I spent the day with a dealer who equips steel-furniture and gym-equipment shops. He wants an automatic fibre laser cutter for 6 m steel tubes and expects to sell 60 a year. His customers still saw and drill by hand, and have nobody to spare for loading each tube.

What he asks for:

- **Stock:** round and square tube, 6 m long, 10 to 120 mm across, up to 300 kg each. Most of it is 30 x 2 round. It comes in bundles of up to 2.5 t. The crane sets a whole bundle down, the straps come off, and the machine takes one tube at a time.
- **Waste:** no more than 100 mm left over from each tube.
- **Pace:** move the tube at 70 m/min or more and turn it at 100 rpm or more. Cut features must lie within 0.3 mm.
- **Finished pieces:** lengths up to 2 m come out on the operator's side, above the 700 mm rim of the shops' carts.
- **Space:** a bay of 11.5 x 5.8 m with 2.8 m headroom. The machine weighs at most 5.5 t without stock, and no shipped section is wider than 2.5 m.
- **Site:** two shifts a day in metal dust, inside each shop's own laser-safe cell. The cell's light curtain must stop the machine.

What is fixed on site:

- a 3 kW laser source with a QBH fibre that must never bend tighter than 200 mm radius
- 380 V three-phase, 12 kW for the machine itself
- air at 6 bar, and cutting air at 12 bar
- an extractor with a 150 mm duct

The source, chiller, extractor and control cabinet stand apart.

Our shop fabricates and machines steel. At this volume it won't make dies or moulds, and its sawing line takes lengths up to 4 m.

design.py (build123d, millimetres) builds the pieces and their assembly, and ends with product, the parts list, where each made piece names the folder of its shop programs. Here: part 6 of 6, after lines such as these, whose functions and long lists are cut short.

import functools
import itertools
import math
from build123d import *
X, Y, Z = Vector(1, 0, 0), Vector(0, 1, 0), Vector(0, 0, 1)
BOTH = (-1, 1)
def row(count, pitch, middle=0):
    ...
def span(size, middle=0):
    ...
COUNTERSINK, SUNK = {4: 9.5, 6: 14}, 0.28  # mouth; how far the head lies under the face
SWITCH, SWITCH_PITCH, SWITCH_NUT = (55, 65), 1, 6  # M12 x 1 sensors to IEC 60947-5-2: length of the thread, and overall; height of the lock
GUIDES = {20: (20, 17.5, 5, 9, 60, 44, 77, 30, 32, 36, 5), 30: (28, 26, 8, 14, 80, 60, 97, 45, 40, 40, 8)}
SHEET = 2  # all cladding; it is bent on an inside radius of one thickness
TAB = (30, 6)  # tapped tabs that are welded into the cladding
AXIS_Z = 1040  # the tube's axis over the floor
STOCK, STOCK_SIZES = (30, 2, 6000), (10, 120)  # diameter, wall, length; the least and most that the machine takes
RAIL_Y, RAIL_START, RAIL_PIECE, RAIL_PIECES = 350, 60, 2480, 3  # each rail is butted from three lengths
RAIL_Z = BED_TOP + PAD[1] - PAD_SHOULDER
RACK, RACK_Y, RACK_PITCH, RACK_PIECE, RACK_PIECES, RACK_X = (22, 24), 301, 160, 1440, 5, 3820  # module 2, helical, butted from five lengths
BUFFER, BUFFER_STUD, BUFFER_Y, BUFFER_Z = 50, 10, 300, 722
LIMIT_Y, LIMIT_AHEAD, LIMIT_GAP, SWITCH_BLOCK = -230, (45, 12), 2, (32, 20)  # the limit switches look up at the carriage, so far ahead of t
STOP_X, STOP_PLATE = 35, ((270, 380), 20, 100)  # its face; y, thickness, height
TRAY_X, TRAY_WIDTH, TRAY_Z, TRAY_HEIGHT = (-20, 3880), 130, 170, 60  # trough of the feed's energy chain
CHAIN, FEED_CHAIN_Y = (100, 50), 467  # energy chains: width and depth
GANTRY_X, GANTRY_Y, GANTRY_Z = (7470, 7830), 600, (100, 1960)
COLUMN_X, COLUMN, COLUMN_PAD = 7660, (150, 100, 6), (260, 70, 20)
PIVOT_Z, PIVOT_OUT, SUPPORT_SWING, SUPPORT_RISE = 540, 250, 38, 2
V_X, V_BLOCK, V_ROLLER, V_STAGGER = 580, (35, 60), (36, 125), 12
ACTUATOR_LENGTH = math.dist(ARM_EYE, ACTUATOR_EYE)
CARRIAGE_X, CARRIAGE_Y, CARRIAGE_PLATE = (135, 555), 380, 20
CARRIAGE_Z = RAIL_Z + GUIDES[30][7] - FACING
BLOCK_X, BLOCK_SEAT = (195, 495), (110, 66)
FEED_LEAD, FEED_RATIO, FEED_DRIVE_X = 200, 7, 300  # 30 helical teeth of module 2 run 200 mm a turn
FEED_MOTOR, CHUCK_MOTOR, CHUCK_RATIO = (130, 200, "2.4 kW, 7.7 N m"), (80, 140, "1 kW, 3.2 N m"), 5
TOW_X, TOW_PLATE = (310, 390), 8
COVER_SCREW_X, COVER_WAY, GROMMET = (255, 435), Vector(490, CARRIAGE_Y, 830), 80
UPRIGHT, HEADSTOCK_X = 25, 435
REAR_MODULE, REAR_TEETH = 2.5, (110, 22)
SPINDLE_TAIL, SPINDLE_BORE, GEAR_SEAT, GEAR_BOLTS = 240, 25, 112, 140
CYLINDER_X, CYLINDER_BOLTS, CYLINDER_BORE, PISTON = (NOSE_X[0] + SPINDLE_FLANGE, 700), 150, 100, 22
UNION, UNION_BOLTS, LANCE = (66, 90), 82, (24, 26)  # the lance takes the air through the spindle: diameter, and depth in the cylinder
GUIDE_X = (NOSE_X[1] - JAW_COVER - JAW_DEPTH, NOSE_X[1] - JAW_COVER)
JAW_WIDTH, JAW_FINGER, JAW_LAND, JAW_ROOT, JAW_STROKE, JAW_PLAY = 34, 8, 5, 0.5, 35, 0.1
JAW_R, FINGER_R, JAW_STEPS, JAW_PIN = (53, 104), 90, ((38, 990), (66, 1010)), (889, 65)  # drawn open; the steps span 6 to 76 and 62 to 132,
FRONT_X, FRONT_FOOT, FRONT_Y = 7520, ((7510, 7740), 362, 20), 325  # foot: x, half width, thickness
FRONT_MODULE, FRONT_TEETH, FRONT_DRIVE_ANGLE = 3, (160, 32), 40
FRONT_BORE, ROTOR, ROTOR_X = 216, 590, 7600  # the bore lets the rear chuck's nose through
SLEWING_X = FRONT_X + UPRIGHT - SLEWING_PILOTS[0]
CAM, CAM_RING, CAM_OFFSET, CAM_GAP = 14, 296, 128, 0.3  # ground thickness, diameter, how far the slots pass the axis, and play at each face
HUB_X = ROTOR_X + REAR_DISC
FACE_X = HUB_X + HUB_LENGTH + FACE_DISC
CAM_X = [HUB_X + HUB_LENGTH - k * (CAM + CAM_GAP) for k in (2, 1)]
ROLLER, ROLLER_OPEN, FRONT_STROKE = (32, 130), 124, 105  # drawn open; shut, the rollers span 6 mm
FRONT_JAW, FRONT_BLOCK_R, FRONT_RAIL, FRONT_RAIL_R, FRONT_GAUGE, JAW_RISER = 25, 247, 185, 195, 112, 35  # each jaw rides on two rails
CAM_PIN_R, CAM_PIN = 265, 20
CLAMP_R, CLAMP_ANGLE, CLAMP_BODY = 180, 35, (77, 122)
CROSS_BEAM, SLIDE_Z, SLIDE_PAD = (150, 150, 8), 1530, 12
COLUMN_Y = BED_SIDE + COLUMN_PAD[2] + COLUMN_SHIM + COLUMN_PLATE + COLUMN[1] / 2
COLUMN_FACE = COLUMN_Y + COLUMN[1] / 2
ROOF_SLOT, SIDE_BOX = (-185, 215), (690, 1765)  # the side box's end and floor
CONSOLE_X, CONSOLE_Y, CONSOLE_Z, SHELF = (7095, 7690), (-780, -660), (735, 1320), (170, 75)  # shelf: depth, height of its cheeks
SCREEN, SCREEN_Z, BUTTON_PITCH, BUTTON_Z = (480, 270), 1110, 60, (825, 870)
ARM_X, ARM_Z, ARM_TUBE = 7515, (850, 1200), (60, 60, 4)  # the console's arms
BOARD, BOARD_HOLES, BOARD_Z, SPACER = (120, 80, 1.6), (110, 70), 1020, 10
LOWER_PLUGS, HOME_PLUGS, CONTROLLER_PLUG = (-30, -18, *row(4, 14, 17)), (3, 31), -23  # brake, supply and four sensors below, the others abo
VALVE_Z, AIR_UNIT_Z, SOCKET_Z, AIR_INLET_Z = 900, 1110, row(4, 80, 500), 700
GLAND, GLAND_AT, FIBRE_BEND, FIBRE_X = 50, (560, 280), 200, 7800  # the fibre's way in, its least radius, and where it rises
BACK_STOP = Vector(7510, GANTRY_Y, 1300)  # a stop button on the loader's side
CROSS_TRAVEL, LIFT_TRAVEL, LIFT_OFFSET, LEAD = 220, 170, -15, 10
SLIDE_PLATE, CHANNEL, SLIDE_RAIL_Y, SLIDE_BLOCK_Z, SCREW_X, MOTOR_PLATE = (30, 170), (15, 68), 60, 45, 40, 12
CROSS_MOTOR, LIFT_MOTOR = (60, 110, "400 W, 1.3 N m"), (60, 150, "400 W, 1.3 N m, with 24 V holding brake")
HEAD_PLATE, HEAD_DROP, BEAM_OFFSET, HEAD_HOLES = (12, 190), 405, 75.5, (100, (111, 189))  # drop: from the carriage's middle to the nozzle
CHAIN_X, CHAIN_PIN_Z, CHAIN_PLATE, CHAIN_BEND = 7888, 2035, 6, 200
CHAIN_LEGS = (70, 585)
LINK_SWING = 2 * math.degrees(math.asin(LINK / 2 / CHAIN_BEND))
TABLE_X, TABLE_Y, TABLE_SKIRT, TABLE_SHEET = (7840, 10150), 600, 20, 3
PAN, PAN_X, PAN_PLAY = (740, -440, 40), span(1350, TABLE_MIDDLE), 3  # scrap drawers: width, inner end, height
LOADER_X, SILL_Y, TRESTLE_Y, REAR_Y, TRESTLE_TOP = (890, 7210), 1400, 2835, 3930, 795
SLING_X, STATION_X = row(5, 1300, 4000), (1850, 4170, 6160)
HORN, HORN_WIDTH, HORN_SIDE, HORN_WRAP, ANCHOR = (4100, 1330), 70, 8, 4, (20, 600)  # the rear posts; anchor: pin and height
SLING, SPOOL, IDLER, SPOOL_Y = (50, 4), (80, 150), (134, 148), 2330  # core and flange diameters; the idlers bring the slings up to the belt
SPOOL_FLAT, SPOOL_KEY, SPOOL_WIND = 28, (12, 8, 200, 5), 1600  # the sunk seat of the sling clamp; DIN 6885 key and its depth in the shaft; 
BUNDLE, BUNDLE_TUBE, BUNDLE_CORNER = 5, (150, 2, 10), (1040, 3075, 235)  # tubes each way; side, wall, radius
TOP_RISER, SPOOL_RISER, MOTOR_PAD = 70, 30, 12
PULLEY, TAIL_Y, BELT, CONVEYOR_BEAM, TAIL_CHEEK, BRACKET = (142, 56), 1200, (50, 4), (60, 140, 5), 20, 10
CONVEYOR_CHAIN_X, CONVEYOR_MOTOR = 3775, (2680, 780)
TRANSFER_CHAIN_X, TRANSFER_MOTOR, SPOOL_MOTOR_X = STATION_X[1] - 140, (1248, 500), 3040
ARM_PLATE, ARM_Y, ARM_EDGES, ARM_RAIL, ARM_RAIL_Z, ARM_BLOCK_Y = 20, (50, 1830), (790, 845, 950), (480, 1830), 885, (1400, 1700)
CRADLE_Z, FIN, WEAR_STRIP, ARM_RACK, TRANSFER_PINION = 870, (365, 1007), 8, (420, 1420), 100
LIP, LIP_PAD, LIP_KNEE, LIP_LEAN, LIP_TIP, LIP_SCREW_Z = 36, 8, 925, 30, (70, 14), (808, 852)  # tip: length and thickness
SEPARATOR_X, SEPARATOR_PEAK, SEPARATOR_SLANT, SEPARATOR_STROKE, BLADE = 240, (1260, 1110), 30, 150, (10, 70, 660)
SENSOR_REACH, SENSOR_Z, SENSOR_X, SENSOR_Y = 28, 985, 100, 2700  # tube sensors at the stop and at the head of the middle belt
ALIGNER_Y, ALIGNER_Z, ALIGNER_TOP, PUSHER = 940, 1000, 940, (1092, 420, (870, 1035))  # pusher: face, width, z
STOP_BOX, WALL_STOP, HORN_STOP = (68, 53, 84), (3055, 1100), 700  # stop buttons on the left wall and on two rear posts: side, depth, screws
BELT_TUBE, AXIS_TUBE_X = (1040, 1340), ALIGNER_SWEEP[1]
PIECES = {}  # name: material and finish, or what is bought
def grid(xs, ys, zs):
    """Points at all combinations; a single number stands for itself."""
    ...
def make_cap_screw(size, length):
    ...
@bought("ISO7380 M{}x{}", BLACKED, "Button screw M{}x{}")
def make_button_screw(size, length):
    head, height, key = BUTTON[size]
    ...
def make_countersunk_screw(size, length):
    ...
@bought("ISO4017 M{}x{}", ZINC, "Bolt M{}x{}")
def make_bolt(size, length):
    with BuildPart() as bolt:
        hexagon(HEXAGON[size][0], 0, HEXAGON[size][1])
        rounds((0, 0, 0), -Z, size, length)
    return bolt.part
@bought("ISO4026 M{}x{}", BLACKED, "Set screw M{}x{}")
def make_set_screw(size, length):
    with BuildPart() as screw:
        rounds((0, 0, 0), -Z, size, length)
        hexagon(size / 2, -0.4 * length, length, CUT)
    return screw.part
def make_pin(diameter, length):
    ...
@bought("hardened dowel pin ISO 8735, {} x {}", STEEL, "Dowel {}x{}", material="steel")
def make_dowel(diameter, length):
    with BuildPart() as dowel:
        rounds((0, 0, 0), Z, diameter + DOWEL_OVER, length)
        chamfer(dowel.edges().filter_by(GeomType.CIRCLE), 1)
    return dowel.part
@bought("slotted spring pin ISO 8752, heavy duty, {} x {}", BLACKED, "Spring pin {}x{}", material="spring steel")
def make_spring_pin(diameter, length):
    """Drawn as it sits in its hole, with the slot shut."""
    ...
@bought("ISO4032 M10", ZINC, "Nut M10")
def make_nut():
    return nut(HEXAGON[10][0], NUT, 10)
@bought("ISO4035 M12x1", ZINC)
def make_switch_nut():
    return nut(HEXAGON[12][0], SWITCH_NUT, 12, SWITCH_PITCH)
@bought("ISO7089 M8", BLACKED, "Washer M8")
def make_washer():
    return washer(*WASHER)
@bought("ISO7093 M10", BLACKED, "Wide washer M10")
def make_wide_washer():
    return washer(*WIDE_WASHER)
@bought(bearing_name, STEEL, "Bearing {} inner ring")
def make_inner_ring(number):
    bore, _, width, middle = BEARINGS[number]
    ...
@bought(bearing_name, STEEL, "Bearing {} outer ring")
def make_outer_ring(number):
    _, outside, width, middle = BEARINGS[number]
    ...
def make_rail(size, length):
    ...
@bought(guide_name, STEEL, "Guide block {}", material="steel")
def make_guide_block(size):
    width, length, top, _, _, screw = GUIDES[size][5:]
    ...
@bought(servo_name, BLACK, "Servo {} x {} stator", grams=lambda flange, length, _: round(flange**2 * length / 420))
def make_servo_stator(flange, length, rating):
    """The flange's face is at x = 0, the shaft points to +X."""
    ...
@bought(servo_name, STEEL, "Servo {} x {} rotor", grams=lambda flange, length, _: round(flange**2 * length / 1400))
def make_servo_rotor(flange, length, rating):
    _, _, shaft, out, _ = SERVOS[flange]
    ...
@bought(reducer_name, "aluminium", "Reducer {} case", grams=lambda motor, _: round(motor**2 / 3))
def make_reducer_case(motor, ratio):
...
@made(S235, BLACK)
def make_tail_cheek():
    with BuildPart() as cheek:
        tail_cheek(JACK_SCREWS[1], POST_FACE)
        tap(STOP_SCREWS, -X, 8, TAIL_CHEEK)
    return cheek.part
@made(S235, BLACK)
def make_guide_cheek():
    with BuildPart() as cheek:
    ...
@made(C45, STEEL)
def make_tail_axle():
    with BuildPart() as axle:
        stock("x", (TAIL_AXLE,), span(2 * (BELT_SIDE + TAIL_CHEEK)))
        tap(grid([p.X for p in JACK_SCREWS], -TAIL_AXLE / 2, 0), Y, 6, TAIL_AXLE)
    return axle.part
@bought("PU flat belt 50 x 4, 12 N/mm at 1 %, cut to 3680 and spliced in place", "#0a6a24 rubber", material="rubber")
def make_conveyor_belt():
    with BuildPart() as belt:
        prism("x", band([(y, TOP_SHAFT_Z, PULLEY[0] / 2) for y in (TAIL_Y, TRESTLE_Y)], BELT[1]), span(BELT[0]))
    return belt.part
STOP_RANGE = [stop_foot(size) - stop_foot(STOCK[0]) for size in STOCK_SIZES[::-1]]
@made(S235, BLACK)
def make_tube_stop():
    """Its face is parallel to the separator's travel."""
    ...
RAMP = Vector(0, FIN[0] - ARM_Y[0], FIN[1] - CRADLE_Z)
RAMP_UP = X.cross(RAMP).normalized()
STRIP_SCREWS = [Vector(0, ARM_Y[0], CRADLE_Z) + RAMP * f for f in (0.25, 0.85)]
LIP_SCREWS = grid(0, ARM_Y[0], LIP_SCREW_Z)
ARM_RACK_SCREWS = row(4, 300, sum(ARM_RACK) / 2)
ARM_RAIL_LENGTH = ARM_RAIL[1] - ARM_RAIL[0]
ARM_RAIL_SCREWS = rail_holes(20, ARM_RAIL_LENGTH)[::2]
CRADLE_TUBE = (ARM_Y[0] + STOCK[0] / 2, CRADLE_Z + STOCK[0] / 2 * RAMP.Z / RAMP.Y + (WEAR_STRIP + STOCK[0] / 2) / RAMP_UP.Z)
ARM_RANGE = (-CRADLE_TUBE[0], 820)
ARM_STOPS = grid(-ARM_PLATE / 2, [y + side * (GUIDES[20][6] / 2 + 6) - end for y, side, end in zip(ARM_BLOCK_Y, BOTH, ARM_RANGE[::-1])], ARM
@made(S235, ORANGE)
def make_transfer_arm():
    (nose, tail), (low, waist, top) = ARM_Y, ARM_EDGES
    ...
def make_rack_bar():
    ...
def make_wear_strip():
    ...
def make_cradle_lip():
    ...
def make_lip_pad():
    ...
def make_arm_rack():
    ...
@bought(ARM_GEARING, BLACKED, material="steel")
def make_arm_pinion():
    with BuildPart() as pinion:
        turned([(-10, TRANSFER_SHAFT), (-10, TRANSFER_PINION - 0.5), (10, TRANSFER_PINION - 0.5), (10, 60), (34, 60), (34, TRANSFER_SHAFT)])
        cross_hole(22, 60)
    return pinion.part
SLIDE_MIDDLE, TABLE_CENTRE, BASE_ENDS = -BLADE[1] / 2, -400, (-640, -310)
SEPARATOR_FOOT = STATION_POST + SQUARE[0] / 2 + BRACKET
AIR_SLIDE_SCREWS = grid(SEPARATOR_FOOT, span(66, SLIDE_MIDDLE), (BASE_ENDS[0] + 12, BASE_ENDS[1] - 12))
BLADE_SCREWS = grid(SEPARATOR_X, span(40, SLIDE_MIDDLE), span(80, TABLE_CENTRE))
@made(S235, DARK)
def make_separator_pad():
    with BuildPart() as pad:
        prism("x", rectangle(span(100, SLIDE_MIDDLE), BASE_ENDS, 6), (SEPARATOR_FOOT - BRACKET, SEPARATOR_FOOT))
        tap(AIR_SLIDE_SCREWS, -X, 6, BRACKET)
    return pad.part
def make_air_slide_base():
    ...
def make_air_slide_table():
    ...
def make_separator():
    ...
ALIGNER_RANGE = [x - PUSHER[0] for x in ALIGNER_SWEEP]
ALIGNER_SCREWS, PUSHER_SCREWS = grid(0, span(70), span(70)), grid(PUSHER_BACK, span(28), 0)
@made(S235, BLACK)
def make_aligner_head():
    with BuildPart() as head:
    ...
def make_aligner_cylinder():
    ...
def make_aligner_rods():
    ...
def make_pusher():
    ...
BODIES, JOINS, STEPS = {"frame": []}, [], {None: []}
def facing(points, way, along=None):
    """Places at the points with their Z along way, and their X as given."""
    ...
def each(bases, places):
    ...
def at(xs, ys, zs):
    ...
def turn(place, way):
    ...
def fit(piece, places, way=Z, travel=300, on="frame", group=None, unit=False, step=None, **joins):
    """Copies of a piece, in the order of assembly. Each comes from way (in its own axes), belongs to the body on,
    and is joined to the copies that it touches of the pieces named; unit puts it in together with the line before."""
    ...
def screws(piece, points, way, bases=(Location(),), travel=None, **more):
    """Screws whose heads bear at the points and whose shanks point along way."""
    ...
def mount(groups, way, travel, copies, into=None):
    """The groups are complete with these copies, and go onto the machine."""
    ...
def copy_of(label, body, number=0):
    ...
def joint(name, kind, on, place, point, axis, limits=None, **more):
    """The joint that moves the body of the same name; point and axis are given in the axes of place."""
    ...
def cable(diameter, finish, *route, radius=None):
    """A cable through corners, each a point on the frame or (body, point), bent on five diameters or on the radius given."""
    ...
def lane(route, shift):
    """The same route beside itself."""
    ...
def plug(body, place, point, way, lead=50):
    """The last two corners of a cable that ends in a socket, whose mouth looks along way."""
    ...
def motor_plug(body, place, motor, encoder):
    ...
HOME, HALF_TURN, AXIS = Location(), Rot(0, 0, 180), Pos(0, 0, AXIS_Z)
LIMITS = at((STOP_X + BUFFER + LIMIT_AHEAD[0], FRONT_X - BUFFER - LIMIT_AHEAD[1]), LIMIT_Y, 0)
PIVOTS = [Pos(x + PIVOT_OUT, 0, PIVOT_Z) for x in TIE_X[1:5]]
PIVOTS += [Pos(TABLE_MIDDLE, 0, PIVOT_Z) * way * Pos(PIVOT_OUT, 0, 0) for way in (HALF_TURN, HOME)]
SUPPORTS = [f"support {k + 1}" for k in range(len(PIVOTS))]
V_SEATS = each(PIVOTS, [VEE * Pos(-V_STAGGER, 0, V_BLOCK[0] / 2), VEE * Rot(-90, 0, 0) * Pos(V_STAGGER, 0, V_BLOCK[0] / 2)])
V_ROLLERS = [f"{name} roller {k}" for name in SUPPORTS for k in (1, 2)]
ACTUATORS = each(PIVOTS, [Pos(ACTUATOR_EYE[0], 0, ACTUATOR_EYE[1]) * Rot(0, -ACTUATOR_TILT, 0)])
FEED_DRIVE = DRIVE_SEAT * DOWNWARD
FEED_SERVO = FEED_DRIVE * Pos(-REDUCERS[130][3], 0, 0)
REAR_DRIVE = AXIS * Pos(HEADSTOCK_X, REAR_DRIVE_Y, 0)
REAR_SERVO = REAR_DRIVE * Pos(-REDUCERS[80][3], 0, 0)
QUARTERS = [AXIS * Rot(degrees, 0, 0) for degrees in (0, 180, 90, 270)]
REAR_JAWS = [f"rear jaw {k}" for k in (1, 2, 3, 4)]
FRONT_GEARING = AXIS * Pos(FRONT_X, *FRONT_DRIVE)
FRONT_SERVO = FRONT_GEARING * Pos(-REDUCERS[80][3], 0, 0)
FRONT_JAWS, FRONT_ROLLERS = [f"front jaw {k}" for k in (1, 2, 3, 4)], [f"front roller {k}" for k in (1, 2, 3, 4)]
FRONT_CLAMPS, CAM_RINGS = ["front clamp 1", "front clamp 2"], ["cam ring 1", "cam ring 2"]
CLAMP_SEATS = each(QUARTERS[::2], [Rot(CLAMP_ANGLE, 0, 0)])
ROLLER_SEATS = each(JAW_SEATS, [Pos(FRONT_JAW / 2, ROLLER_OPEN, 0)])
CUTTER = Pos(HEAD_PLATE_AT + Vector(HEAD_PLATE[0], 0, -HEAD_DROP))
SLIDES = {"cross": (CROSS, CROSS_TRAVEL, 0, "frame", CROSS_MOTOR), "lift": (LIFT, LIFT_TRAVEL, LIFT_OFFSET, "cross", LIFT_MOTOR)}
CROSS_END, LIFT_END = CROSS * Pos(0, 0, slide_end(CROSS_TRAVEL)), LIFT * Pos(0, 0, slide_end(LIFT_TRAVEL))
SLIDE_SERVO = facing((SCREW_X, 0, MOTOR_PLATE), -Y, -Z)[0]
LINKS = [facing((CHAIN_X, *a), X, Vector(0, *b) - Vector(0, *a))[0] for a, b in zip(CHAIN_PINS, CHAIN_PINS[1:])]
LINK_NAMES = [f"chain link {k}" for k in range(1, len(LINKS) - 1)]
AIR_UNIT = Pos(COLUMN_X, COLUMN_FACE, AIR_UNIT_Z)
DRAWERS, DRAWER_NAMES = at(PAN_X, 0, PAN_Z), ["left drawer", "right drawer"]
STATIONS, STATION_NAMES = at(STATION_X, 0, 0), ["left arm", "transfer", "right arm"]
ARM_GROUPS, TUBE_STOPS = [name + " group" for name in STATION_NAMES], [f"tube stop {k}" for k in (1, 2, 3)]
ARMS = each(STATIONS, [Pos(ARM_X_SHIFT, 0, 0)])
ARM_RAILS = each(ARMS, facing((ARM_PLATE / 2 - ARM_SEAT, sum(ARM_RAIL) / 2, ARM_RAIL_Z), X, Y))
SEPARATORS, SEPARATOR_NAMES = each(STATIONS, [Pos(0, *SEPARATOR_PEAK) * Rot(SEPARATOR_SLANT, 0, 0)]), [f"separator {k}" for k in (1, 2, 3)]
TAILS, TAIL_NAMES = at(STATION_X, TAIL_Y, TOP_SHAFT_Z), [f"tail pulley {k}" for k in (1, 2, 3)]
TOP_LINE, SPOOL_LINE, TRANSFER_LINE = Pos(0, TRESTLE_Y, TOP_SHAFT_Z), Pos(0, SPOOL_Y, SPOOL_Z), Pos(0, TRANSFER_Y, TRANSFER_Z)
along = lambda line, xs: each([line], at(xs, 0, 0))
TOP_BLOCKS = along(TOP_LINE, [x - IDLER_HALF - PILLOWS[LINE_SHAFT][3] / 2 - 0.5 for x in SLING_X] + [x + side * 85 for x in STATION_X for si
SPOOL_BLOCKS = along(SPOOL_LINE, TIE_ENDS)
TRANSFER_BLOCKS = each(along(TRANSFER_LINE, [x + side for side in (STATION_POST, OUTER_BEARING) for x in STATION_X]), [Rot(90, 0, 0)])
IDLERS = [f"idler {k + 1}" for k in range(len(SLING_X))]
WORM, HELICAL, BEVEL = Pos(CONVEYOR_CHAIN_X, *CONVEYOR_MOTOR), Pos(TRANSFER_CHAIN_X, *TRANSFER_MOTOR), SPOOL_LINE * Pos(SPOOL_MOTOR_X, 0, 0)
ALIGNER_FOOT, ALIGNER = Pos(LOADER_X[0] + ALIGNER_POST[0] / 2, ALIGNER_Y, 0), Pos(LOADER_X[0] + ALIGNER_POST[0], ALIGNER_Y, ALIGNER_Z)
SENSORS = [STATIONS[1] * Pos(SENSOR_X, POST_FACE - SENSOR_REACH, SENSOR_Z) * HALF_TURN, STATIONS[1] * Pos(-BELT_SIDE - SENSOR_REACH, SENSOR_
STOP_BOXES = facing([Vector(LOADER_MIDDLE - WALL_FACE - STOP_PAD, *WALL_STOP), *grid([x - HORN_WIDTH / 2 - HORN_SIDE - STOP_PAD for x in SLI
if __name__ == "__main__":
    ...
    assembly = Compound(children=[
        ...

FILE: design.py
        *fit(make_rail(20, ARM_RAIL_LENGTH), ARM_RAILS, on=STATION_NAMES, group=ARM_GROUPS),  # Rail 20 x 1350
        *screws(make_cap_screw(5, 20), grid(ARM_RAIL_SCREWS, 0, GUIDES[20][3]), -Z, ARM_RAILS, on=STATION_NAMES, group=ARM_GROUPS),  # Cap screw M5x20
        *fit(make_rack_bar(), each(ARMS, [Pos(0, 0, sum(ARM_EDGES[:2]) / 2)]), -Z, on=STATION_NAMES, group=ARM_GROUPS),  # Rack bar
        *fit(make_arm_rack(), each(ARMS, [Pos(0, 0, ARM_EDGES[0])]), -Z, on=STATION_NAMES, group=ARM_GROUPS),  # Arm rack
        *screws(make_cap_screw(6, 80), grid(0, ARM_RACK_SCREWS, ARM_EDGES[0] - RACK[1] + 7), Z, ARMS, on=STATION_NAMES, group=ARM_GROUPS),  # Cap screw M6x80
        *fit(make_wear_strip(), ARMS, on=STATION_NAMES, group=ARM_GROUPS),  # Wear strip
        *screws(make_countersunk_screw(4, 16), [p + RAMP_UP * (WEAR_STRIP - 0.27) for p in STRIP_SCREWS], -RAMP_UP, ARMS, on=STATION_NAMES, group=ARM_GROUPS),  # Countersunk screw M4x16
        *fit(make_cradle_lip(), ARMS, -Y, on=STATION_NAMES, group=ARM_GROUPS),  # Cradle lip
        *screws(make_cap_screw(10, 55), [p - Y * LIP for p in LIP_SCREWS], Y, ARMS, on=STATION_NAMES, group=ARM_GROUPS),  # Cap screw M10x55
        *mount(ARM_GROUPS, -Y, 2400, fit(make_lip_pad(), ARMS, travel=150, on=STATION_NAMES, group=ARM_GROUPS, glue="Cradle lip")),  # Lip pad
        *screws(make_cap_screw(8, 30), ARM_STOPS, X, ARMS, on=STATION_NAMES),  # Cap screw M8x30
        # Separators, aligner, slings and stock
        *fit(make_air_slide_base(), SEPARATORS, X, 100),  # Air slide base
        *fit(make_air_slide_table(), SEPARATORS, on=SEPARATOR_NAMES, unit=True),  # Air slide table
        *screws(make_cap_screw(6, 30), [p + X * 21 for p in AIR_SLIDE_SCREWS], -X, SEPARATORS, travel=110),  # Cap screw M6x30
        *fit(make_separator(), SEPARATORS, X, 100, on=SEPARATOR_NAMES),  # Separator
        *screws(make_cap_screw(6, 20), [p + X * BLADE[0] for p in BLADE_SCREWS], -X, SEPARATORS, on=SEPARATOR_NAMES),  # Cap screw M6x20
        *fit(make_aligner_cylinder(), ALIGNER, -X, 200),  # Aligner cylinder
        *fit(make_aligner_rods(), ALIGNER, on="aligner", unit=True),  # Aligner rods
        *screws(make_cap_screw(8, 20), [p - X * 12 for p in ALIGNER_SCREWS], X, [ALIGNER]),  # Cap screw M8x20
        *fit(make_pusher(), ALIGNER, X, 100, on="aligner"),  # Pusher
        *screws(make_countersunk_screw(6, 20), [p + X * (MOTOR_PAD - SUNK) for p in PUSHER_SCREWS], -X, [ALIGNER], on="aligner"),  # Countersunk screw M6x20
        *fit(make_pin(ANCHOR[0], 90), facing(grid([x - 45 for x in SLING_X], *ANCHOR_PIN), X), travel=110, press="Horn side"),  # Pin 20x90
        *fit(make_sling(), at(SLING_X, 0, 0), step={"in_place": "threaded"}),  # Sling
        *fit(make_sling_clamp(), along(SPOOL_LINE, SLING_X), Y, 100, on="spools"),  # Sling clamp
        *screws(make_countersunk_screw(6, 16), [p + Y * (SLING[1] + TAB[1] - SUNK) for p in SPOOL_SCREWS], -Y, along(SPOOL_LINE, SLING_X), on="spools"),  # Countersunk screw M6x16
        *fit(make_bundle(), Pos(Vector(BUNDLE_CORNER) + (Y + Z) * (BUNDLE * BUNDLE_TUBE[0] / 2)), travel=1300, rests="Sling"),  # Bundle
        *fit(make_stock_tube(), Pos(*BELT_TUBE, BELT_TOP + STOCK[0] / 2), rests="Conveyor belt"),  # Stock tube
        *fit(make_stock_tube(), Pos(AXIS_TUBE_X, *CRADLE_TUBE), RAMP.normalized(), 600, on="next tube"),  # Stock tube
        *fit(make_stock_tube(), AXIS * Pos(AXIS_TUBE_X, 0, 0), on="tube"),  # Stock tube
    ])

    joints, loops, couples, stops, drives, slings = [], [], [], [], [], []

    # Each support swings down under the carriage; its actuator follows
    for name, pivot, actuator in zip(SUPPORTS, PIVOTS, ACTUATORS):
        case, rod = name + " actuator", name + " rod"
        joints += [joint(name, "hinge", "frame", pivot, (0, 0, 0), Y, (-SUPPORT_RISE, SUPPORT_SWING)), joint(case, "hinge", "frame", actuator, (0, 0, 0), Y), joint(rod, "slide", case, actuator, (280, 0, 0), X)]
        loops.append({"between": [rod, name], "at": list((actuator * Pos(ACTUATOR_LENGTH, 0, 0)).position), "axis": [0, 1, 0]})
        drives.append({"joint": name, "by": [copy_of("Actuator case", case), copy_of("Actuator rod", rod)], "rated": 1000, "peak": 2000, "speed": 30, "brake": True})
    joints += [joint(name, "hinge", SUPPORTS[k // 2], seat, (0, 0, V_ROLLER[1] / 2), Z) for k, (name, seat) in enumerate(zip(V_ROLLERS, V_SEATS))]
    joints += [joint(name, "slide", "frame", place, (0, 0, 0), Y, (0, TABLE_Y - PAN[1]), loose=True) for name, place in zip(DRAWER_NAMES, DRAWERS)]

    # Feed: servo, 7:1 reducer, pinion on the rack; 2800 rpm give 80 m/min
    FEED_RANGE = (STOP_X + BUFFER - CARRIAGE_X[0], FRONT_X - BUFFER - CARRIAGE_X[1])
    CLEARED = {name: SUPPORT_SWING for name in SUPPORTS[:4]}
    CLEARED["transfer"] = ARM_RANGE[1]
    joints += [joint("feed", "slide", "frame", Pos(BLOCK_X[0], RAIL_Y, RAIL_Z), (0, 0, 15), X, FEED_RANGE, after=CLEARED),
               joint("feed pinion", "hinge", "feed", FEED_DRIVE, (0, 0, 0), X), joint("feed rotor", "hinge", "feed", FEED_SERVO, (0, 0, 0), X)]
    couples += [{"follows": "feed pinion", "drive": "feed", "ratio": -360 / FEED_LEAD, "between": ["Feed pinion-1", "Feed rack-1"], "unit": True},
                {"follows": "feed rotor", "drive": "feed pinion", "ratio": FEED_RATIO, "between": ["Reducer 130 sun-1", "Reducer 130 carrier-1"], "unit": True}]
    drives.append({"joint": "feed", "by": ["Servo 130 x 200 stator-1", "Servo 130 x 200 rotor-1"], "rated": 1600, "peak": 4800, "speed": 1333})
    stops.append({"joint": "feed", "at": FEED_RANGE[0], "between": ["Carriage plate-1", "Buffer-1"]})

    # Rear chuck: servo, 5:1 reducer and a 5:1 spur pair; each piston draws one pair of jaws
    joints += [joint("rear chuck", "hinge", "feed", AXIS, (HEADSTOCK_X, 0, 0), X), joint("rear pinion", "hinge", "feed", REAR_DRIVE, (0, 0, 0), X), joint("rear rotor", "hinge", "feed", REAR_SERVO, (0, 0, 0), X)]
    couples += [{"follows": "rear pinion", "drive": "rear chuck", "ratio": -REAR_TEETH[0] / REAR_TEETH[1], "between": ["Rear pinion-1", "Spindle gear-1"]},
                {"follows": "rear rotor", "drive": "rear pinion", "ratio": CHUCK_RATIO, "between": ["Reducer 80 sun-1", "Reducer 80 carrier-1"], "unit": True}]
    drives.append({"joint": "rear chuck", "by": ["Servo 80 x 140 stator-1", "Servo 80 x 140 rotor-1"], "rated": 75, "peak": 220, "speed": 720})
    for name, piston in (("rear clamp 1", "Inner piston-1"), ("rear clamp 2", "Outer piston-1")):
        joints.append(joint(name, "slide", "rear chuck", AXIS, (CYLINDER_X[1], 0, 0), -X, (0, JAW_STROKE)))
        drives.append({"joint": name, "by": ["Chuck cylinder-1", piston], "rated": 4500, "peak": 6000, "speed": 100})
    for k, (name, quarter) in enumerate(zip(REAR_JAWS, QUARTERS)):
        joints.append(joint(name, "slide", "rear chuck", quarter, (sum(GUIDE_X) / 2, 0, sum(JAW_R) / 2), -Z))
        loops.append({"type": "slot", "between": [f"rear clamp {k // 2 + 1}", name], "at": list((quarter * Pos(JAW_PIN[0], 0, JAW_PIN[1])).position), "axis": list(turn(quarter, Y)), "along": list(turn(quarter, (X - Z).normalized()))})

    # Front chuck: the same 25:1 as the rear one; a cylinder swings each cam ring, which shuts a pair of rollers
    stops.append({"joint": "feed", "at": FEED_RANGE[1], "between": ["Carriage plate-1", "Buffer-3"]})
    joints += [joint("front chuck", "hinge", "frame", AXIS, (ROTOR_X - 27, 0, 0), X), joint("front pinion", "hinge", "frame", FRONT_GEARING, (0, 0, 0), X), joint("front rotor", "hinge", "frame", FRONT_SERVO, (0, 0, 0), X)]
    couples += [{"follows": "front pinion", "drive": "front chuck", "ratio": -FRONT_TEETH[0] / FRONT_TEETH[1], "between": ["Front pinion-1", "Slewing gear ring-1"]},
                {"follows": "front rotor", "drive": "front pinion", "ratio": CHUCK_RATIO, "between": ["Reducer 80 sun-2", "Reducer 80 carrier-2"], "unit": True}]
    drives.append({"joint": "front chuck", "by": ["Servo 80 x 140 stator-2", "Servo 80 x 140 rotor-2"], "rated": 75, "peak": 220, "speed": 720})
    for k, (name, cam, seat) in enumerate(zip(FRONT_CLAMPS, CAM_RINGS, CLAMP_SEATS)):
        eye = CLAMP_PIN + X * (HUB_X + CLAMP_BODY[0] / 2)
        joints += [joint(name, "slide", "front chuck", seat, (eye.X, CLAMP_LINE, CLAMP_FRONT), Z, (0, CLAMP_STROKE)), joint(cam, "hinge", "front chuck", AXIS, (CAM_X[k] + CAM / 2, 0, 0), X)]
        loops.append({"type": "slot", "between": [name, cam], "at": list((seat * Pos(eye)).position), "axis": [1, 0, 0], "along": list(turn(seat, Y))})
        drives.append({"joint": name, "by": [f"Clamp cylinder-{k + 1}", f"Clamp rod-{k + 1}"], "rated": 1850, "peak": 2450, "speed": 100})
    for k, (name, roller, quarter) in enumerate(zip(FRONT_JAWS, FRONT_ROLLERS, QUARTERS)):
        joints += [joint(name, "slide", "front chuck", quarter, (FACE_X + 10, FRONT_BLOCK_R, FRONT_GAUGE / 2), -Y), joint(roller, "hinge", name, ROLLER_SEATS[k], (0, 0, 0), Z)]
        loops.append({"type": "slot", "between": [CAM_RINGS[k // 2], name], "at": list((quarter * Pos(CAM_X[k // 2] + CAM / 2, CAM_PIN_R, 0)).position), "axis": [1, 0, 0], "along": list(turn(quarter, Vector(0, CAM_ALONG.X, CAM_ALONG.Y)))})

    # Head slides: each servo turns its ball screw directly; 3000 rpm give 30 m/min
    for k, (name, (place, travel, offset, base, (flange, length, _))) in enumerate(SLIDES.items()):
        joints += [joint(name, "slide", base, place, (SCREW_X, SLIDE_RAIL_Y, offset), Z, span(travel, -offset)), joint(name + " screw", "hinge", base, place, (SCREW_X, 0, travel / 2 + 57), Z)]
        couples.append({"follows": name + " screw", "drive": name, "ratio": -360 / LEAD, "between": [f"Ball screw {travel}-1", f"Ball nut-{k + 1}"], "unit": True})
        drives.append({"joint": name, "by": [f"Servo {flange} x {length} {part}-1" for part in ("stator", "rotor")], "rated": 720, "peak": 2100, "speed": 500, "brake": name == "lift"})
    for name, base, before, place in zip(LINK_NAMES, ["frame", *LINK_NAMES], LINKS, LINKS[1:]):
        bent = turn(before, X).get_angle(turn(place, X))
        joints.append(joint(name, "hinge", base, place, (0, 0, 0), Z, (-bent, LINK_SWING - bent), limp=True))
    loops.append({"between": [LINK_NAMES[-1], "lift"], "at": list(LINKS[-1].position), "axis": [1, 0, 0]})

    # Loader: the spools wind in the slings; the top shaft runs the belts; one shaft moves the three arms
    joints += [joint("spools", "hinge", "frame", SPOOL_BLOCKS[1], (0, 0, 0), X, (0, SPOOL_WIND)), joint("conveyors", "hinge", "frame", TOP_BLOCKS[2], (0, 0, 0), X), joint("conveyor motor", "hinge", "frame", WORM, (-100, 0, 0), X),
               joint("transfer shaft", "hinge", "frame", TRANSFER_BLOCKS[1], (0, 0, 0), X), joint("transfer motor", "hinge", "frame", HELICAL, (80, 0, 0), X),
               joint("aligner", "slide", "frame", ALIGNER, (0, 0, 0), X, ALIGNER_RANGE),
               joint("next tube", "slide", "transfer", ARMS[1], (0, *CRADLE_TUBE), RAMP.normalized(), (0, 600), loose=True)]
    joints.append(joint("tube", "turn-slide", "frame", AXIS, (AXIS_TUBE_X + STOCK[2] / 2, 0, 0), X, (0, STOCK[2]), loose=True))
    joints += [joint(name, "hinge", "conveyors", place, (0, 0, 0), X) for name, place in zip(IDLERS, along(TOP_LINE, SLING_X))]
    slings += [[f"Sling-{k + 1}", "frame", "spools"] for k in range(len(SLING_X))]
    ARM_RATIO = math.pi * TRANSFER_PINION / 360
    couples += [{"follows": "conveyor motor", "drive": "conveyors", "between": ["Sprocket 25-1", "Sprocket 40-1"], "belt": "Conveyor chain-1"},
                {"follows": "transfer shaft", "drive": "transfer", "ratio": -1 / ARM_RATIO, "between": ["Arm pinion-2", "Arm rack-2"], "unit": True},
                {"follows": "transfer motor", "drive": "transfer shaft", "between": ["Sprocket 25-2", "Sprocket 30-1"], "belt": "Transfer chain-1"}]
    for k, (arm, tail, separator) in enumerate(zip(STATION_NAMES, TAIL_NAMES, SEPARATOR_NAMES)):
        joints += [joint(arm, "slide", "frame", ARM_RAILS[k], (sum(ARM_BLOCK_Y) / 2 - sum(ARM_RAIL) / 2, 0, 10), X, ARM_RANGE if arm == "transfer" else None), joint(tail, "hinge", "frame", TAILS[k], (0, 0, 0), X),
                   joint(separator, "slide", "frame", SEPARATORS[k], (SEPARATOR_X - 20, SLIDE_MIDDLE, TABLE_CENTRE), Z, (-SEPARATOR_STROKE, 0))]
        couples.append({"follows": tail, "drive": "conveyors", "between": [f"Tail pulley-{k + 1}", f"Head pulley-{k + 1}"], "belt": f"Conveyor belt-{k + 1}"})
        if arm != "transfer":
            couples.append({"follows": arm, "drive": "transfer shaft", "ratio": -ARM_RATIO, "between": [f"Arm rack-{k + 1}", f"Arm pinion-{k + 1}"], "unit": True})
        drives.append({"joint": separator, "by": [f"Air slide base-{k + 1}", f"Air slide table-{k + 1}"], "rated": 1700, "peak": 2300, "speed": 200})
        washers = [name for name in BODIES["frame"] if name.startswith("Washer M8")]
        joints.append(joint(TUBE_STOPS[k], "slide", "frame", STATIONS[k], STOP_SCREWS[0] + X * BRACKET / 2, Y, STOP_RANGE, holds_by=[washers[2 * k], f"Tube stop-{k + 1}"]))
    drives += [{"joint": "spools", "by": ["Bevel case-1", "Bevel output-1"], "rated": 1500, "peak": 2400, "speed": 48, "brake": True},
               {"joint": "conveyors", "by": ["Worm case-1", "Worm output-1"], "rated": 135, "peak": 230, "speed": 150},
               {"joint": "transfer", "by": ["Helical case-1", "Helical output-1"], "rated": 2200, "peak": 4000, "speed": 300, "brake": True},
               {"joint": "aligner", "by": ["Aligner cylinder-1", "Aligner rods-1"], "rated": 1100, "peak": 1500, "speed": 150}]

    # Ways for the cables: from a socket down under the back column, then along the bed, across it or over to the loader.
    # What goes the same way shares a conduit, and breaks out of it near its motor or cylinder
    POWER, SIGNAL, AIR, FIBRE = "#202020 rubber", "#3a3c40 rubber", "#26282c plastic", "#c8b020 plastic"
    UNDER, DUCT_X = 62, GANTRY_X[0] + 75
    source = lambda k: [SOCKETS[k] + X * 35, Vector(DUCT_X, SOCKETS[k].Y, SOCKETS[k].Z)]
    valve_drop = lambda k: [*[(COLUMN_X + 100 + 21 * k, COLUMN_Y, z) for z in (VALVE_Z - 200, UNDER)], (DUCT_X, COLUMN_Y, UNDER)]
    valve = lambda k: [*[(COLUMN_X + x, COLUMN_FACE + 10, row(6, 24, VALVE_Z)[k]) for x in (55, 110)], valve_drop(k // 2)[0]]
    down = lambda k: [*source(k), (DUCT_X, SOCKETS[k].Y, UNDER)]
    terminal = lambda x, edge: [(COLUMN_X + x, -COLUMN_FACE - SPACER - 6, BOARD_Z + edge * z) for z in (130, BOARD[1] / 2)]
    TO_BOARD = [(DUCT_X, -COLUMN_FACE - 35, UNDER), (COLUMN_X, -COLUMN_FACE - 35, UNDER), (COLUMN_X, -COLUMN_FACE - 35, BOARD_Z - 250)]
    FIXED_END, TOWED_END = Vector(TRAY_X[1] - 80, FEED_CHAIN_Y, TRAY_Z + SHEET + 27), Vector(TOW_X[0], FEED_CHAIN_Y, CARRIAGE_Z - TOW_PLATE - 27)
    FEED_LOOP = [FIXED_END, (TOW_X[0] - 250, FEED_CHAIN_Y, FIXED_END.Z), ("feed", (TOW_X[0] - 250, FEED_CHAIN_Y, TOWED_END.Z)), ("feed", TOWED_END)]
    TO_CARRIAGE = [(GANTRY_X[0] - 60, FEED_CHAIN_Y, UNDER), (GANTRY_X[0] - 200, FEED_CHAIN_Y, FIXED_END.Z), *FEED_LOOP[1:3], ("feed", (COVER_WAY.X, FEED_CHAIN_Y, TOWED_END.Z)),
                   ("feed", (COVER_WAY.X, FEED_CHAIN_Y, COVER_WAY.Z)), ("feed", COVER_WAY - Y * 220)]
    IN_CHAIN = [(body, (CHAIN_X, *pin)) for body, pin in zip(["frame", *LINK_NAMES, "lift", "lift"], CHAIN_PINS)]
    TO_HEAD = [(DUCT_X, SIDE_BOX_WAY.Y, SIDE_BOX_WAY.Z), (CHAIN_X + 25, SIDE_BOX_WAY.Y, SIDE_BOX_WAY.Z), (CHAIN_X + 25, CHAIN_LEGS[1], SIDE_BOX_WAY.Z + 50), *lane(IN_CHAIN[1:], X * 25)]
    TO_LOADER = lambda x: grid((DUCT_X, x), SILL_Y + 75, UNDER)
    TO_SLIDES = [(DUCT_X, SOCKETS[0].Y, SLIDE_Z + 250)]
    lanes = lambda k: (X + Y) * row(4, 14)[k] - Z * 6
    cables = [cable(CHAIN[1], "#2e3033 plastic", *FEED_LOOP)]  # the 4.7 m of links between the two chain ends
    POWER_LANE, ENCODER_LANE, AIR_LANE = (lane(TO_CARRIAGE, (X + Y) * shift) for shift in row(3, 17))
    for k, (conduit, diameter, finish, route) in enumerate(((20, 11, POWER, POWER_LANE), (13, 7, SIGNAL, ENCODER_LANE))):
        cables += [cable(conduit, finish, *down(k), *route),
                   cable(diameter, finish, route[-1], ("feed", (175, 160, 900)), *motor_plug("feed", FEED_SERVO * Rot(180, 0, 0), FEED_MOTOR, k)),
                   cable(diameter, finish, route[-1], ("feed", (215, 150, 850)), ("feed", (200, -85, 900)), ("feed", (205, -85, 1170)), *motor_plug("feed", REAR_SERVO, CHUCK_MOTOR, k)),
                   cable(diameter, finish, *source(k), (DUCT_X - 25, 380, 1000), (FRONT_X - 80, 380, 1330), *motor_plug("frame", FRONT_SERVO, CHUCK_MOTOR, k)),
                   cable(7, finish, *source(k), *lane(TO_SLIDES, lanes(k)), *motor_plug("frame", CROSS_END * SLIDE_SERVO, CROSS_MOTOR, k)),
                   cable(7, finish, *source(k), *lane(TO_SLIDES, lanes(k + 2)), *grid((COLUMN_X, COLUMN_X + 80), -330, SLIDE_Z + 250), *motor_plug("cross", LIFT_END * SLIDE_SERVO, LIFT_MOTOR, k))]
    TO_FRONT_CHUCK = [(FRONT_X - 12, 440, UNDER), (FRONT_X - 12, 440, AXIS_Z), (FRONT_X - 12, FRONT_Y - 140, AXIS_Z)]
    cables += [cable(12, AIR, AIR_INLET + X * 35, AIR_INLET + X * 90, (DUCT_X, COLUMN_FACE + 26, AIR_INLET_Z + 100), *plug("frame", AIR_UNIT, (-42, 26, 0), -X, 73)),
               cable(12, AIR, *plug("frame", AIR_UNIT, (42, 26, 0), X, 60)[::-1], (COLUMN_X + 102, COLUMN_FACE + 10, VALVE_Z + 150), *plug("frame", HOME, (COLUMN_X + 25, COLUMN_FACE + 10, VALVE_Z + 100), Z)),
               *[cable(8, AIR, *valve(k)) for k in range(6)]]
    cables += [cable(20, AIR, *valve_drop(0), *AIR_LANE), cable(20, AIR, *valve_drop(1), *TO_FRONT_CHUCK)]
    for k in range(4):
        cables += [cable(8, AIR, AIR_LANE[-1], *plug("feed", AXIS, (SPINDLE_TAIL + row(4, 14, -42)[k], UNION[0] / 2 + 10, 0), Y, 90)),
                   cable(8, AIR, TO_FRONT_CHUCK[-1], *plug("frame", AXIS, STATOR_PORTS[k], -X, SLEWING_X - TO_FRONT_CHUCK[-1][0]))]
    for seat in CLAMP_SEATS:
        for port, z in zip(ROTOR_PORTS, (CLAMP_FRONT - CLAMP_BODY[1] + 14, CLAMP_FRONT - 24)):
            inlet = Vector(HUB_X + CLAMP_BODY[0] / 2, CLAMP_LINE - CLAMP_BODY[0] / 2, z)
            cables.append(cable(6, AIR, *plug("front chuck", seat, port, X, 40)[::-1], *plug("front chuck", seat, inlet, -Y, 20)))
    FIBRE_RISE = [FIBRE_INLET - X * 24, (FIBRE_X, *GLAND_AT), (FIBRE_X, GLAND_AT[0], SIDE_BOX[1] - 10), (CHAIN_X, CHAIN_LEGS[1], SIDE_BOX[1] + 110)]
    cables += [cable(12, FIBRE, *FIBRE_RISE, *IN_CHAIN[1:-1], *lane(IN_CHAIN[-1:], Z * -60), *plug("lift", CUTTER, (BEAM_OFFSET, 0, 364), Z, 120), radius=FIBRE_BEND), cable(18, SIGNAL, *source(3), *TO_HEAD)]
    for diameter, finish, point in ((8, SIGNAL, (30, 52, 225)), (6, AIR, (55, 52, 225)), (6, AIR, (100, 52, 225)), (8, AIR, (BEAM_OFFSET, 44, 75))):
        cables.append(cable(diameter, finish, TO_HEAD[-1], *plug("lift", CUTTER, point, Y, 30)))
    SUPPORT_DROPS = [Vector((pivot * Pos(-40, 0, 0)).position.X, 155, UNDER) for pivot in PIVOTS]
    cables += [cable(20, POWER, *down(2), (DUCT_X, SUPPORT_DROPS[0].Y, UNDER), SUPPORT_DROPS[0]), cable(16, POWER, (DUCT_X, SUPPORT_DROPS[0].Y, UNDER), SUPPORT_DROPS[-1])]
    for k, (name, drop, actuator) in enumerate(zip(SUPPORTS, SUPPORT_DROPS, ACTUATORS)):
        way = -Y if k == 4 else Y
        cables.append(cable(9, POWER, drop, drop + Z * 270, *plug(name + " actuator", actuator, Vector(200, 0, -68) + way * 30, way)))
    cables += [cable(22, POWER, *down(2), *TO_LOADER(SPOOL_MOTOR_X + 170)), cable(20, AIR, *valve_drop(2), *lane(TO_LOADER(LOADER_X[0] - 12), Y * 24))]
    for x, *rest in ((SPOOL_MOTOR_X + 170, (SPOOL_MOTOR_X + 170, SPOOL_Y - 275, UNDER), *plug("frame", BEVEL, (55, -275, 140), X, 115)),
                     (CONVEYOR_CHAIN_X - 125, (CONVEYOR_CHAIN_X - 125, CONVEYOR_MOTOR[0] - 100, UNDER), ("frame", (WORM * Pos(-125, -100, -220)).position)),
                     (STATION_X[1] + 260, (STATION_X[1] + 260, SILL_Y + 75, 300), (STATION_X[1] + 150, TRANSFER_MOTOR[0] - 85, 300), ("frame", (HELICAL * Pos(290, -85, -40)).position))):
        cables.append(cable(11, POWER, TO_LOADER(x)[-1], *rest))
    for side in BOTH:
        cables += [cable(8, AIR, TO_LOADER(x + 155 + 8 * side)[-1] + Y * 24, *plug("frame", place, (SEPARATOR_FOOT + 15, SLIDE_MIDDLE + 12 * side, BASE_ENDS[0]), -Z, 40)) for x, place in zip(STATION_X, SEPARATORS)]
        cables.append(cable(8, AIR, TO_LOADER(LOADER_X[0] - 12)[-1] + Y * 24, *grid(LOADER_X[0] - 12, ALIGNER_Y + 10 * side, (UNDER, ALIGNER_Z - 160)), *plug("frame", ALIGNER, (-145 + 85 * side, 0, -31), -Z, 20)))
    signals = lambda x: TO_LOADER(x)[-1] + Y * 48
    cables += [cable(22, SIGNAL, *down(1), signals(DUCT_X), signals(LOADER_X[0] - 30)),
               cable(7, SIGNAL, signals(SPOOL_MOTOR_X - 150), (SPOOL_MOTOR_X - 150, SPOOL_Y - 275, UNDER), *plug("frame", BEVEL, (-55, -275, 140), -X, 95)),
               cable(7, SIGNAL, signals(STATION_X[1] + 380), signals(STATION_X[1] + 380) + Z * 438, *plug("frame", HELICAL, (444, 0, 0), X, 76)),
               cable(5, SIGNAL, signals(LOADER_X[0] - 30), *grid(LOADER_X[0] - 30, ALIGNER_Y, (UNDER, ALIGNER_Z - 160)), *plug("frame", ALIGNER, (-145, 0, -31), -Z, 40)),
               *[cable(5, SIGNAL, signals(x + 155), *plug("frame", place, (SEPARATOR_FOOT + 15, SLIDE_MIDDLE + 34, BASE_ENDS[0]), -Z, 40)) for x, place in zip(STATION_X, SEPARATORS)]]
    for place in SENSORS:
        (_, y, _), x, z = place.position, STATION_X[1] + 17, TRANSFER_Z + 106
        cables.append(cable(5, SIGNAL, signals(x), (x, max(y, signals(x).Y + 40), UNDER), (x, max(y, signals(x).Y + 40), z - 20), (x, y, z), *plug("frame", place, (0, 0, -SWITCH[1]), -Z, SENSOR_Z - SWITCH[1] - z)))
    for place, (x, y) in zip(STOP_BOXES, ((LOADER_X[0] - 12, WALL_STOP[0]), *[(box.position.X - 26, REAR_Y - 70) for box in STOP_BOXES[1:]])):
        cables.append(cable(6, SIGNAL, signals(x), *grid(x, y, (UNDER, 300)), *plug("frame", place, (-STOP_BOX[0] / 2, 0, 26), -X, 80)))
    for place, x in zip(LIMITS, LOWER_PLUGS[2:]):
        cables.append(cable(5, SIGNAL, *grid(place.position.X, LIMIT_Y, (CARRIAGE_Z - LIMIT_GAP - SWITCH[1], 260)), *grid(place.position.X, (-150, 90), UNDER), (DUCT_X, 90, UNDER), *TO_BOARD, *terminal(x, -1)))
    cables += [cable(5, SIGNAL, signals(DUCT_X), *TO_BOARD, *terminal(x, -1)) for x in LOWER_PLUGS[4:]]
    for x, body, end in zip(HOME_PLUGS, ("frame", "cross"), (CROSS_END, LIFT_END)):
        lead, mouth = plug(body, end, HOME_SWITCH + Z * (SWITCH[1] - HOME_REACH), Z, 40)
        cables.append(cable(5, SIGNAL, mouth, lead, (body, lead[1] + Z * 50), (COLUMN_X + 120, 0, SLIDE_Z + 330), (COLUMN_X, -COLUMN_FACE - 35, SLIDE_Z + 200), *terminal(x, 1)))
    BESIDE_BOARD = lambda x: grid(COLUMN_X + x, -COLUMN_FACE - 35, span(260, BOARD_Z))
    TO_CONSOLE = [(ARM_X, -COLUMN_Y, UNDER), (ARM_X, -COLUMN_Y, ARM_Z[0]), (ARM_X, CONSOLE_Y[1] - 35, ARM_Z[0])]
    cables += [cable(6, SIGNAL, *down(1), *TO_BOARD, *terminal(LOWER_PLUGS[1], -1)),
               cable(7, SIGNAL, *down(1), *TO_BOARD, *BESIDE_BOARD(70), *terminal(CONTROLLER_PLUG, 1)),
               cable(5, SIGNAL, *terminal(LOWER_PLUGS[0], -1)[::-1], *BESIDE_BOARD(-70), (COLUMN_X - 10, -COLUMN_FACE - 35, BOARD_Z + 200), (COLUMN_X - 10, -COLUMN_FACE - 35, SLIDE_Z + 260), *grid((COLUMN_X, COLUMN_X + 80), -345, SLIDE_Z + 260), *motor_plug("cross", LIFT_END * SLIDE_SERVO, LIFT_MOTOR, 0)),
               cable(6, SIGNAL, *source(1), (DUCT_X, COLUMN_FACE + 35, VALVE_Z - 200), (COLUMN_X + 25, COLUMN_FACE + 10, VALVE_Z - 200), (COLUMN_X + 25, COLUMN_FACE + 10, VALVE_Z - 100)),
               cable(5, SIGNAL, *source(1), (DUCT_X, COLUMN_FACE + 45, AIR_UNIT_Z + 110), *plug("frame", AIR_UNIT, (21, 26, 60), Z)),
               cable(6, SIGNAL, *source(1), *plug("frame", HOME, BACK_STOP - Y * 45, -Y, 40)),
               cable(8, SIGNAL, *down(1), *lane(TO_CONSOLE, X * 6), *plug("frame", HOME, (CONSOLE_MIDDLE, SCREEN_SCREWS[0].Y + 40, SCREEN_Z - 100), Y, 38)),
               cable(6, SIGNAL, *down(1), *lane(TO_CONSOLE, X * -6), *plug("frame", HOME, BUTTONS[-1] + Y * 45, Y, 40))]

    REACH = AXIS_TUBE_X - FINGER_X - 1
    REAR_GRIP = JAW_STEPS[0][0] - STOCK[0] / 2
    FRONT_GRIP = CLAMP_STROKE / 2 + CLAMP_R * math.sin(math.radians(cam_normal(CAM_PIN_R - ROLLER_OPEN + (ROLLER[0] + STOCK[0]) / 2) - cam_normal(CAM_PIN_R) - CAM_SWING / 2))
    CUT_HEIGHT = AXIS_Z + STOCK[0] / 2 + 1 - CUTTER.position.Z
    fed = lambda length: {"feed": REACH + length, "tube.slide": length}
    spun = lambda degrees: {"rear chuck": degrees, "front chuck": degrees, "tube.turn": degrees}
    show = [{"move": {**fed(0), **spun(0), "transfer": ARM_RANGE[1], "spools": 90, "conveyors": 90, "cross": -80, **{name: -SEPARATOR_STROKE for name in SEPARATOR_NAMES}}, "seconds": 1.2},
            {"move": {**spun(0), "rear clamp 1": REAR_GRIP, "rear clamp 2": REAR_GRIP, "support 1": SUPPORT_SWING, "aligner": ALIGNER_RANGE[0]}, "seconds": 0.6},
            {"move": {**fed(1700), **spun(0), "cross": 0, "conveyors": 270, **{name: 0 for name in SEPARATOR_NAMES}}, "seconds": 1.4},
            {"move": {**spun(0), "front clamp 1": FRONT_GRIP, "front clamp 2": FRONT_GRIP, "lift": CUT_HEIGHT, "support 2": SUPPORT_SWING, "aligner": ALIGNER_RANGE[1]}, "seconds": 0.7},
            {"move": spun(360), "seconds": 1.1},
            {"move": {**fed(2900), **spun(540)}, "seconds": 1.2},
            {"move": {**spun(540), "lift": 60, "cross": -40, "support 5": SUPPORT_SWING, "support 6": SUPPORT_SWING}, "seconds": 0.7}]

    product = {
        "name": "Automatic laser tube cutting machine",
        "yearly": 60,

        "pieces": PIECES,
        "bodies": BODIES,
        "joins": JOINS,
        "joints": joints,
        "loops": loops,
        "couples": couples,
        "stops": stops,
        "drives": drives,
        "slings": slings,
        "order": STEPS[None],
        # Supplies, from the separate cabinet, laser source and compressor to the back column:
        #   380 V, 3 phases, 32 A, through two safety contactors: eleven servo drives (7.6 kW) and three inverters (2.8 kW), all with safe torque off
        #   24 V, 8 A: screen, head, valves, brakes, and the interface board behind its 2 A fuse
        #   air at 6 bar: air inlet, service unit with its dump valve, valve island
        # Socket 1, servo power, 40 A: feed 2.4 kW (30 A peak) and rear chuck 1 kW through the bed's chain; front chuck 1 kW; cross and lift 400 W
        # Socket 2, signals: the encoders of these five, of the spools and of the transfer arms, each to its drive; the spools' geared limit switch;
        #   reed switches of separators and aligner; board; valve island and dump valve; screen and push buttons; stop buttons
        # Socket 3, handling: the six support cylinders, each from its own drive (power, brake and encoder in one cable); spool, conveyor and
        #   transfer motors, each from its inverter, with their brakes
        # Socket 4, head: focus and gap control, water in and out, and gas, through the chain over the hood
        # Gland: the fibre, in one length from the source to the head's QBH socket; its bends are drawn down to 200 mm radius with nothing to spare, and still need 250 mm
        # Five stop buttons (console, back column, magazine's left wall, two rear posts) lie in series on both channels of the safety relay, as does
        #   the input for the site's light curtain. It opens both contactors, sets safe torque off on all fourteen drives, lets every brake close,
        #   dumps the air and drops the laser's enable; check valves keep the chucks shut. The laser is enabled only while support 5 is raised
        # Board: six three-wire inputs (two feed limits, two tube sensors, two home switches); its relay releases the lift's brake (24 V, 0.3 A)
        # Valve island: two valves for each chuck, through their rotary unions; one for the separators; one for the aligner
        "cables": cables,
        "show": show,
        "tools": [{"on": "Nozzle-1", "at": list((CUTTER * Pos(BEAM_OFFSET, 0, 0)).position), "payload_kg": 0}],
        "carries": [{"on": [f"V block-{k}" for k in (1, 2, 3, 4)], "newtons": 3000}, {"on": [f"Horn wrap-{k + 1}" for k in range(len(SLING_X))], "newtons": 12500}],
        "spec": {"grams": 4700000, "size": [10390, 5100, 2490], "volts": 380, "watts": 12000,
                 "flows": [{"of": "air", "bar": 12, "in": list((CUTTER * Pos(BEAM_OFFSET, 42, 75)).position), "out": list((CUTTER * Pos(BEAM_OFFSET, 0, 1)).position), "bore": 1.4}]},
    }
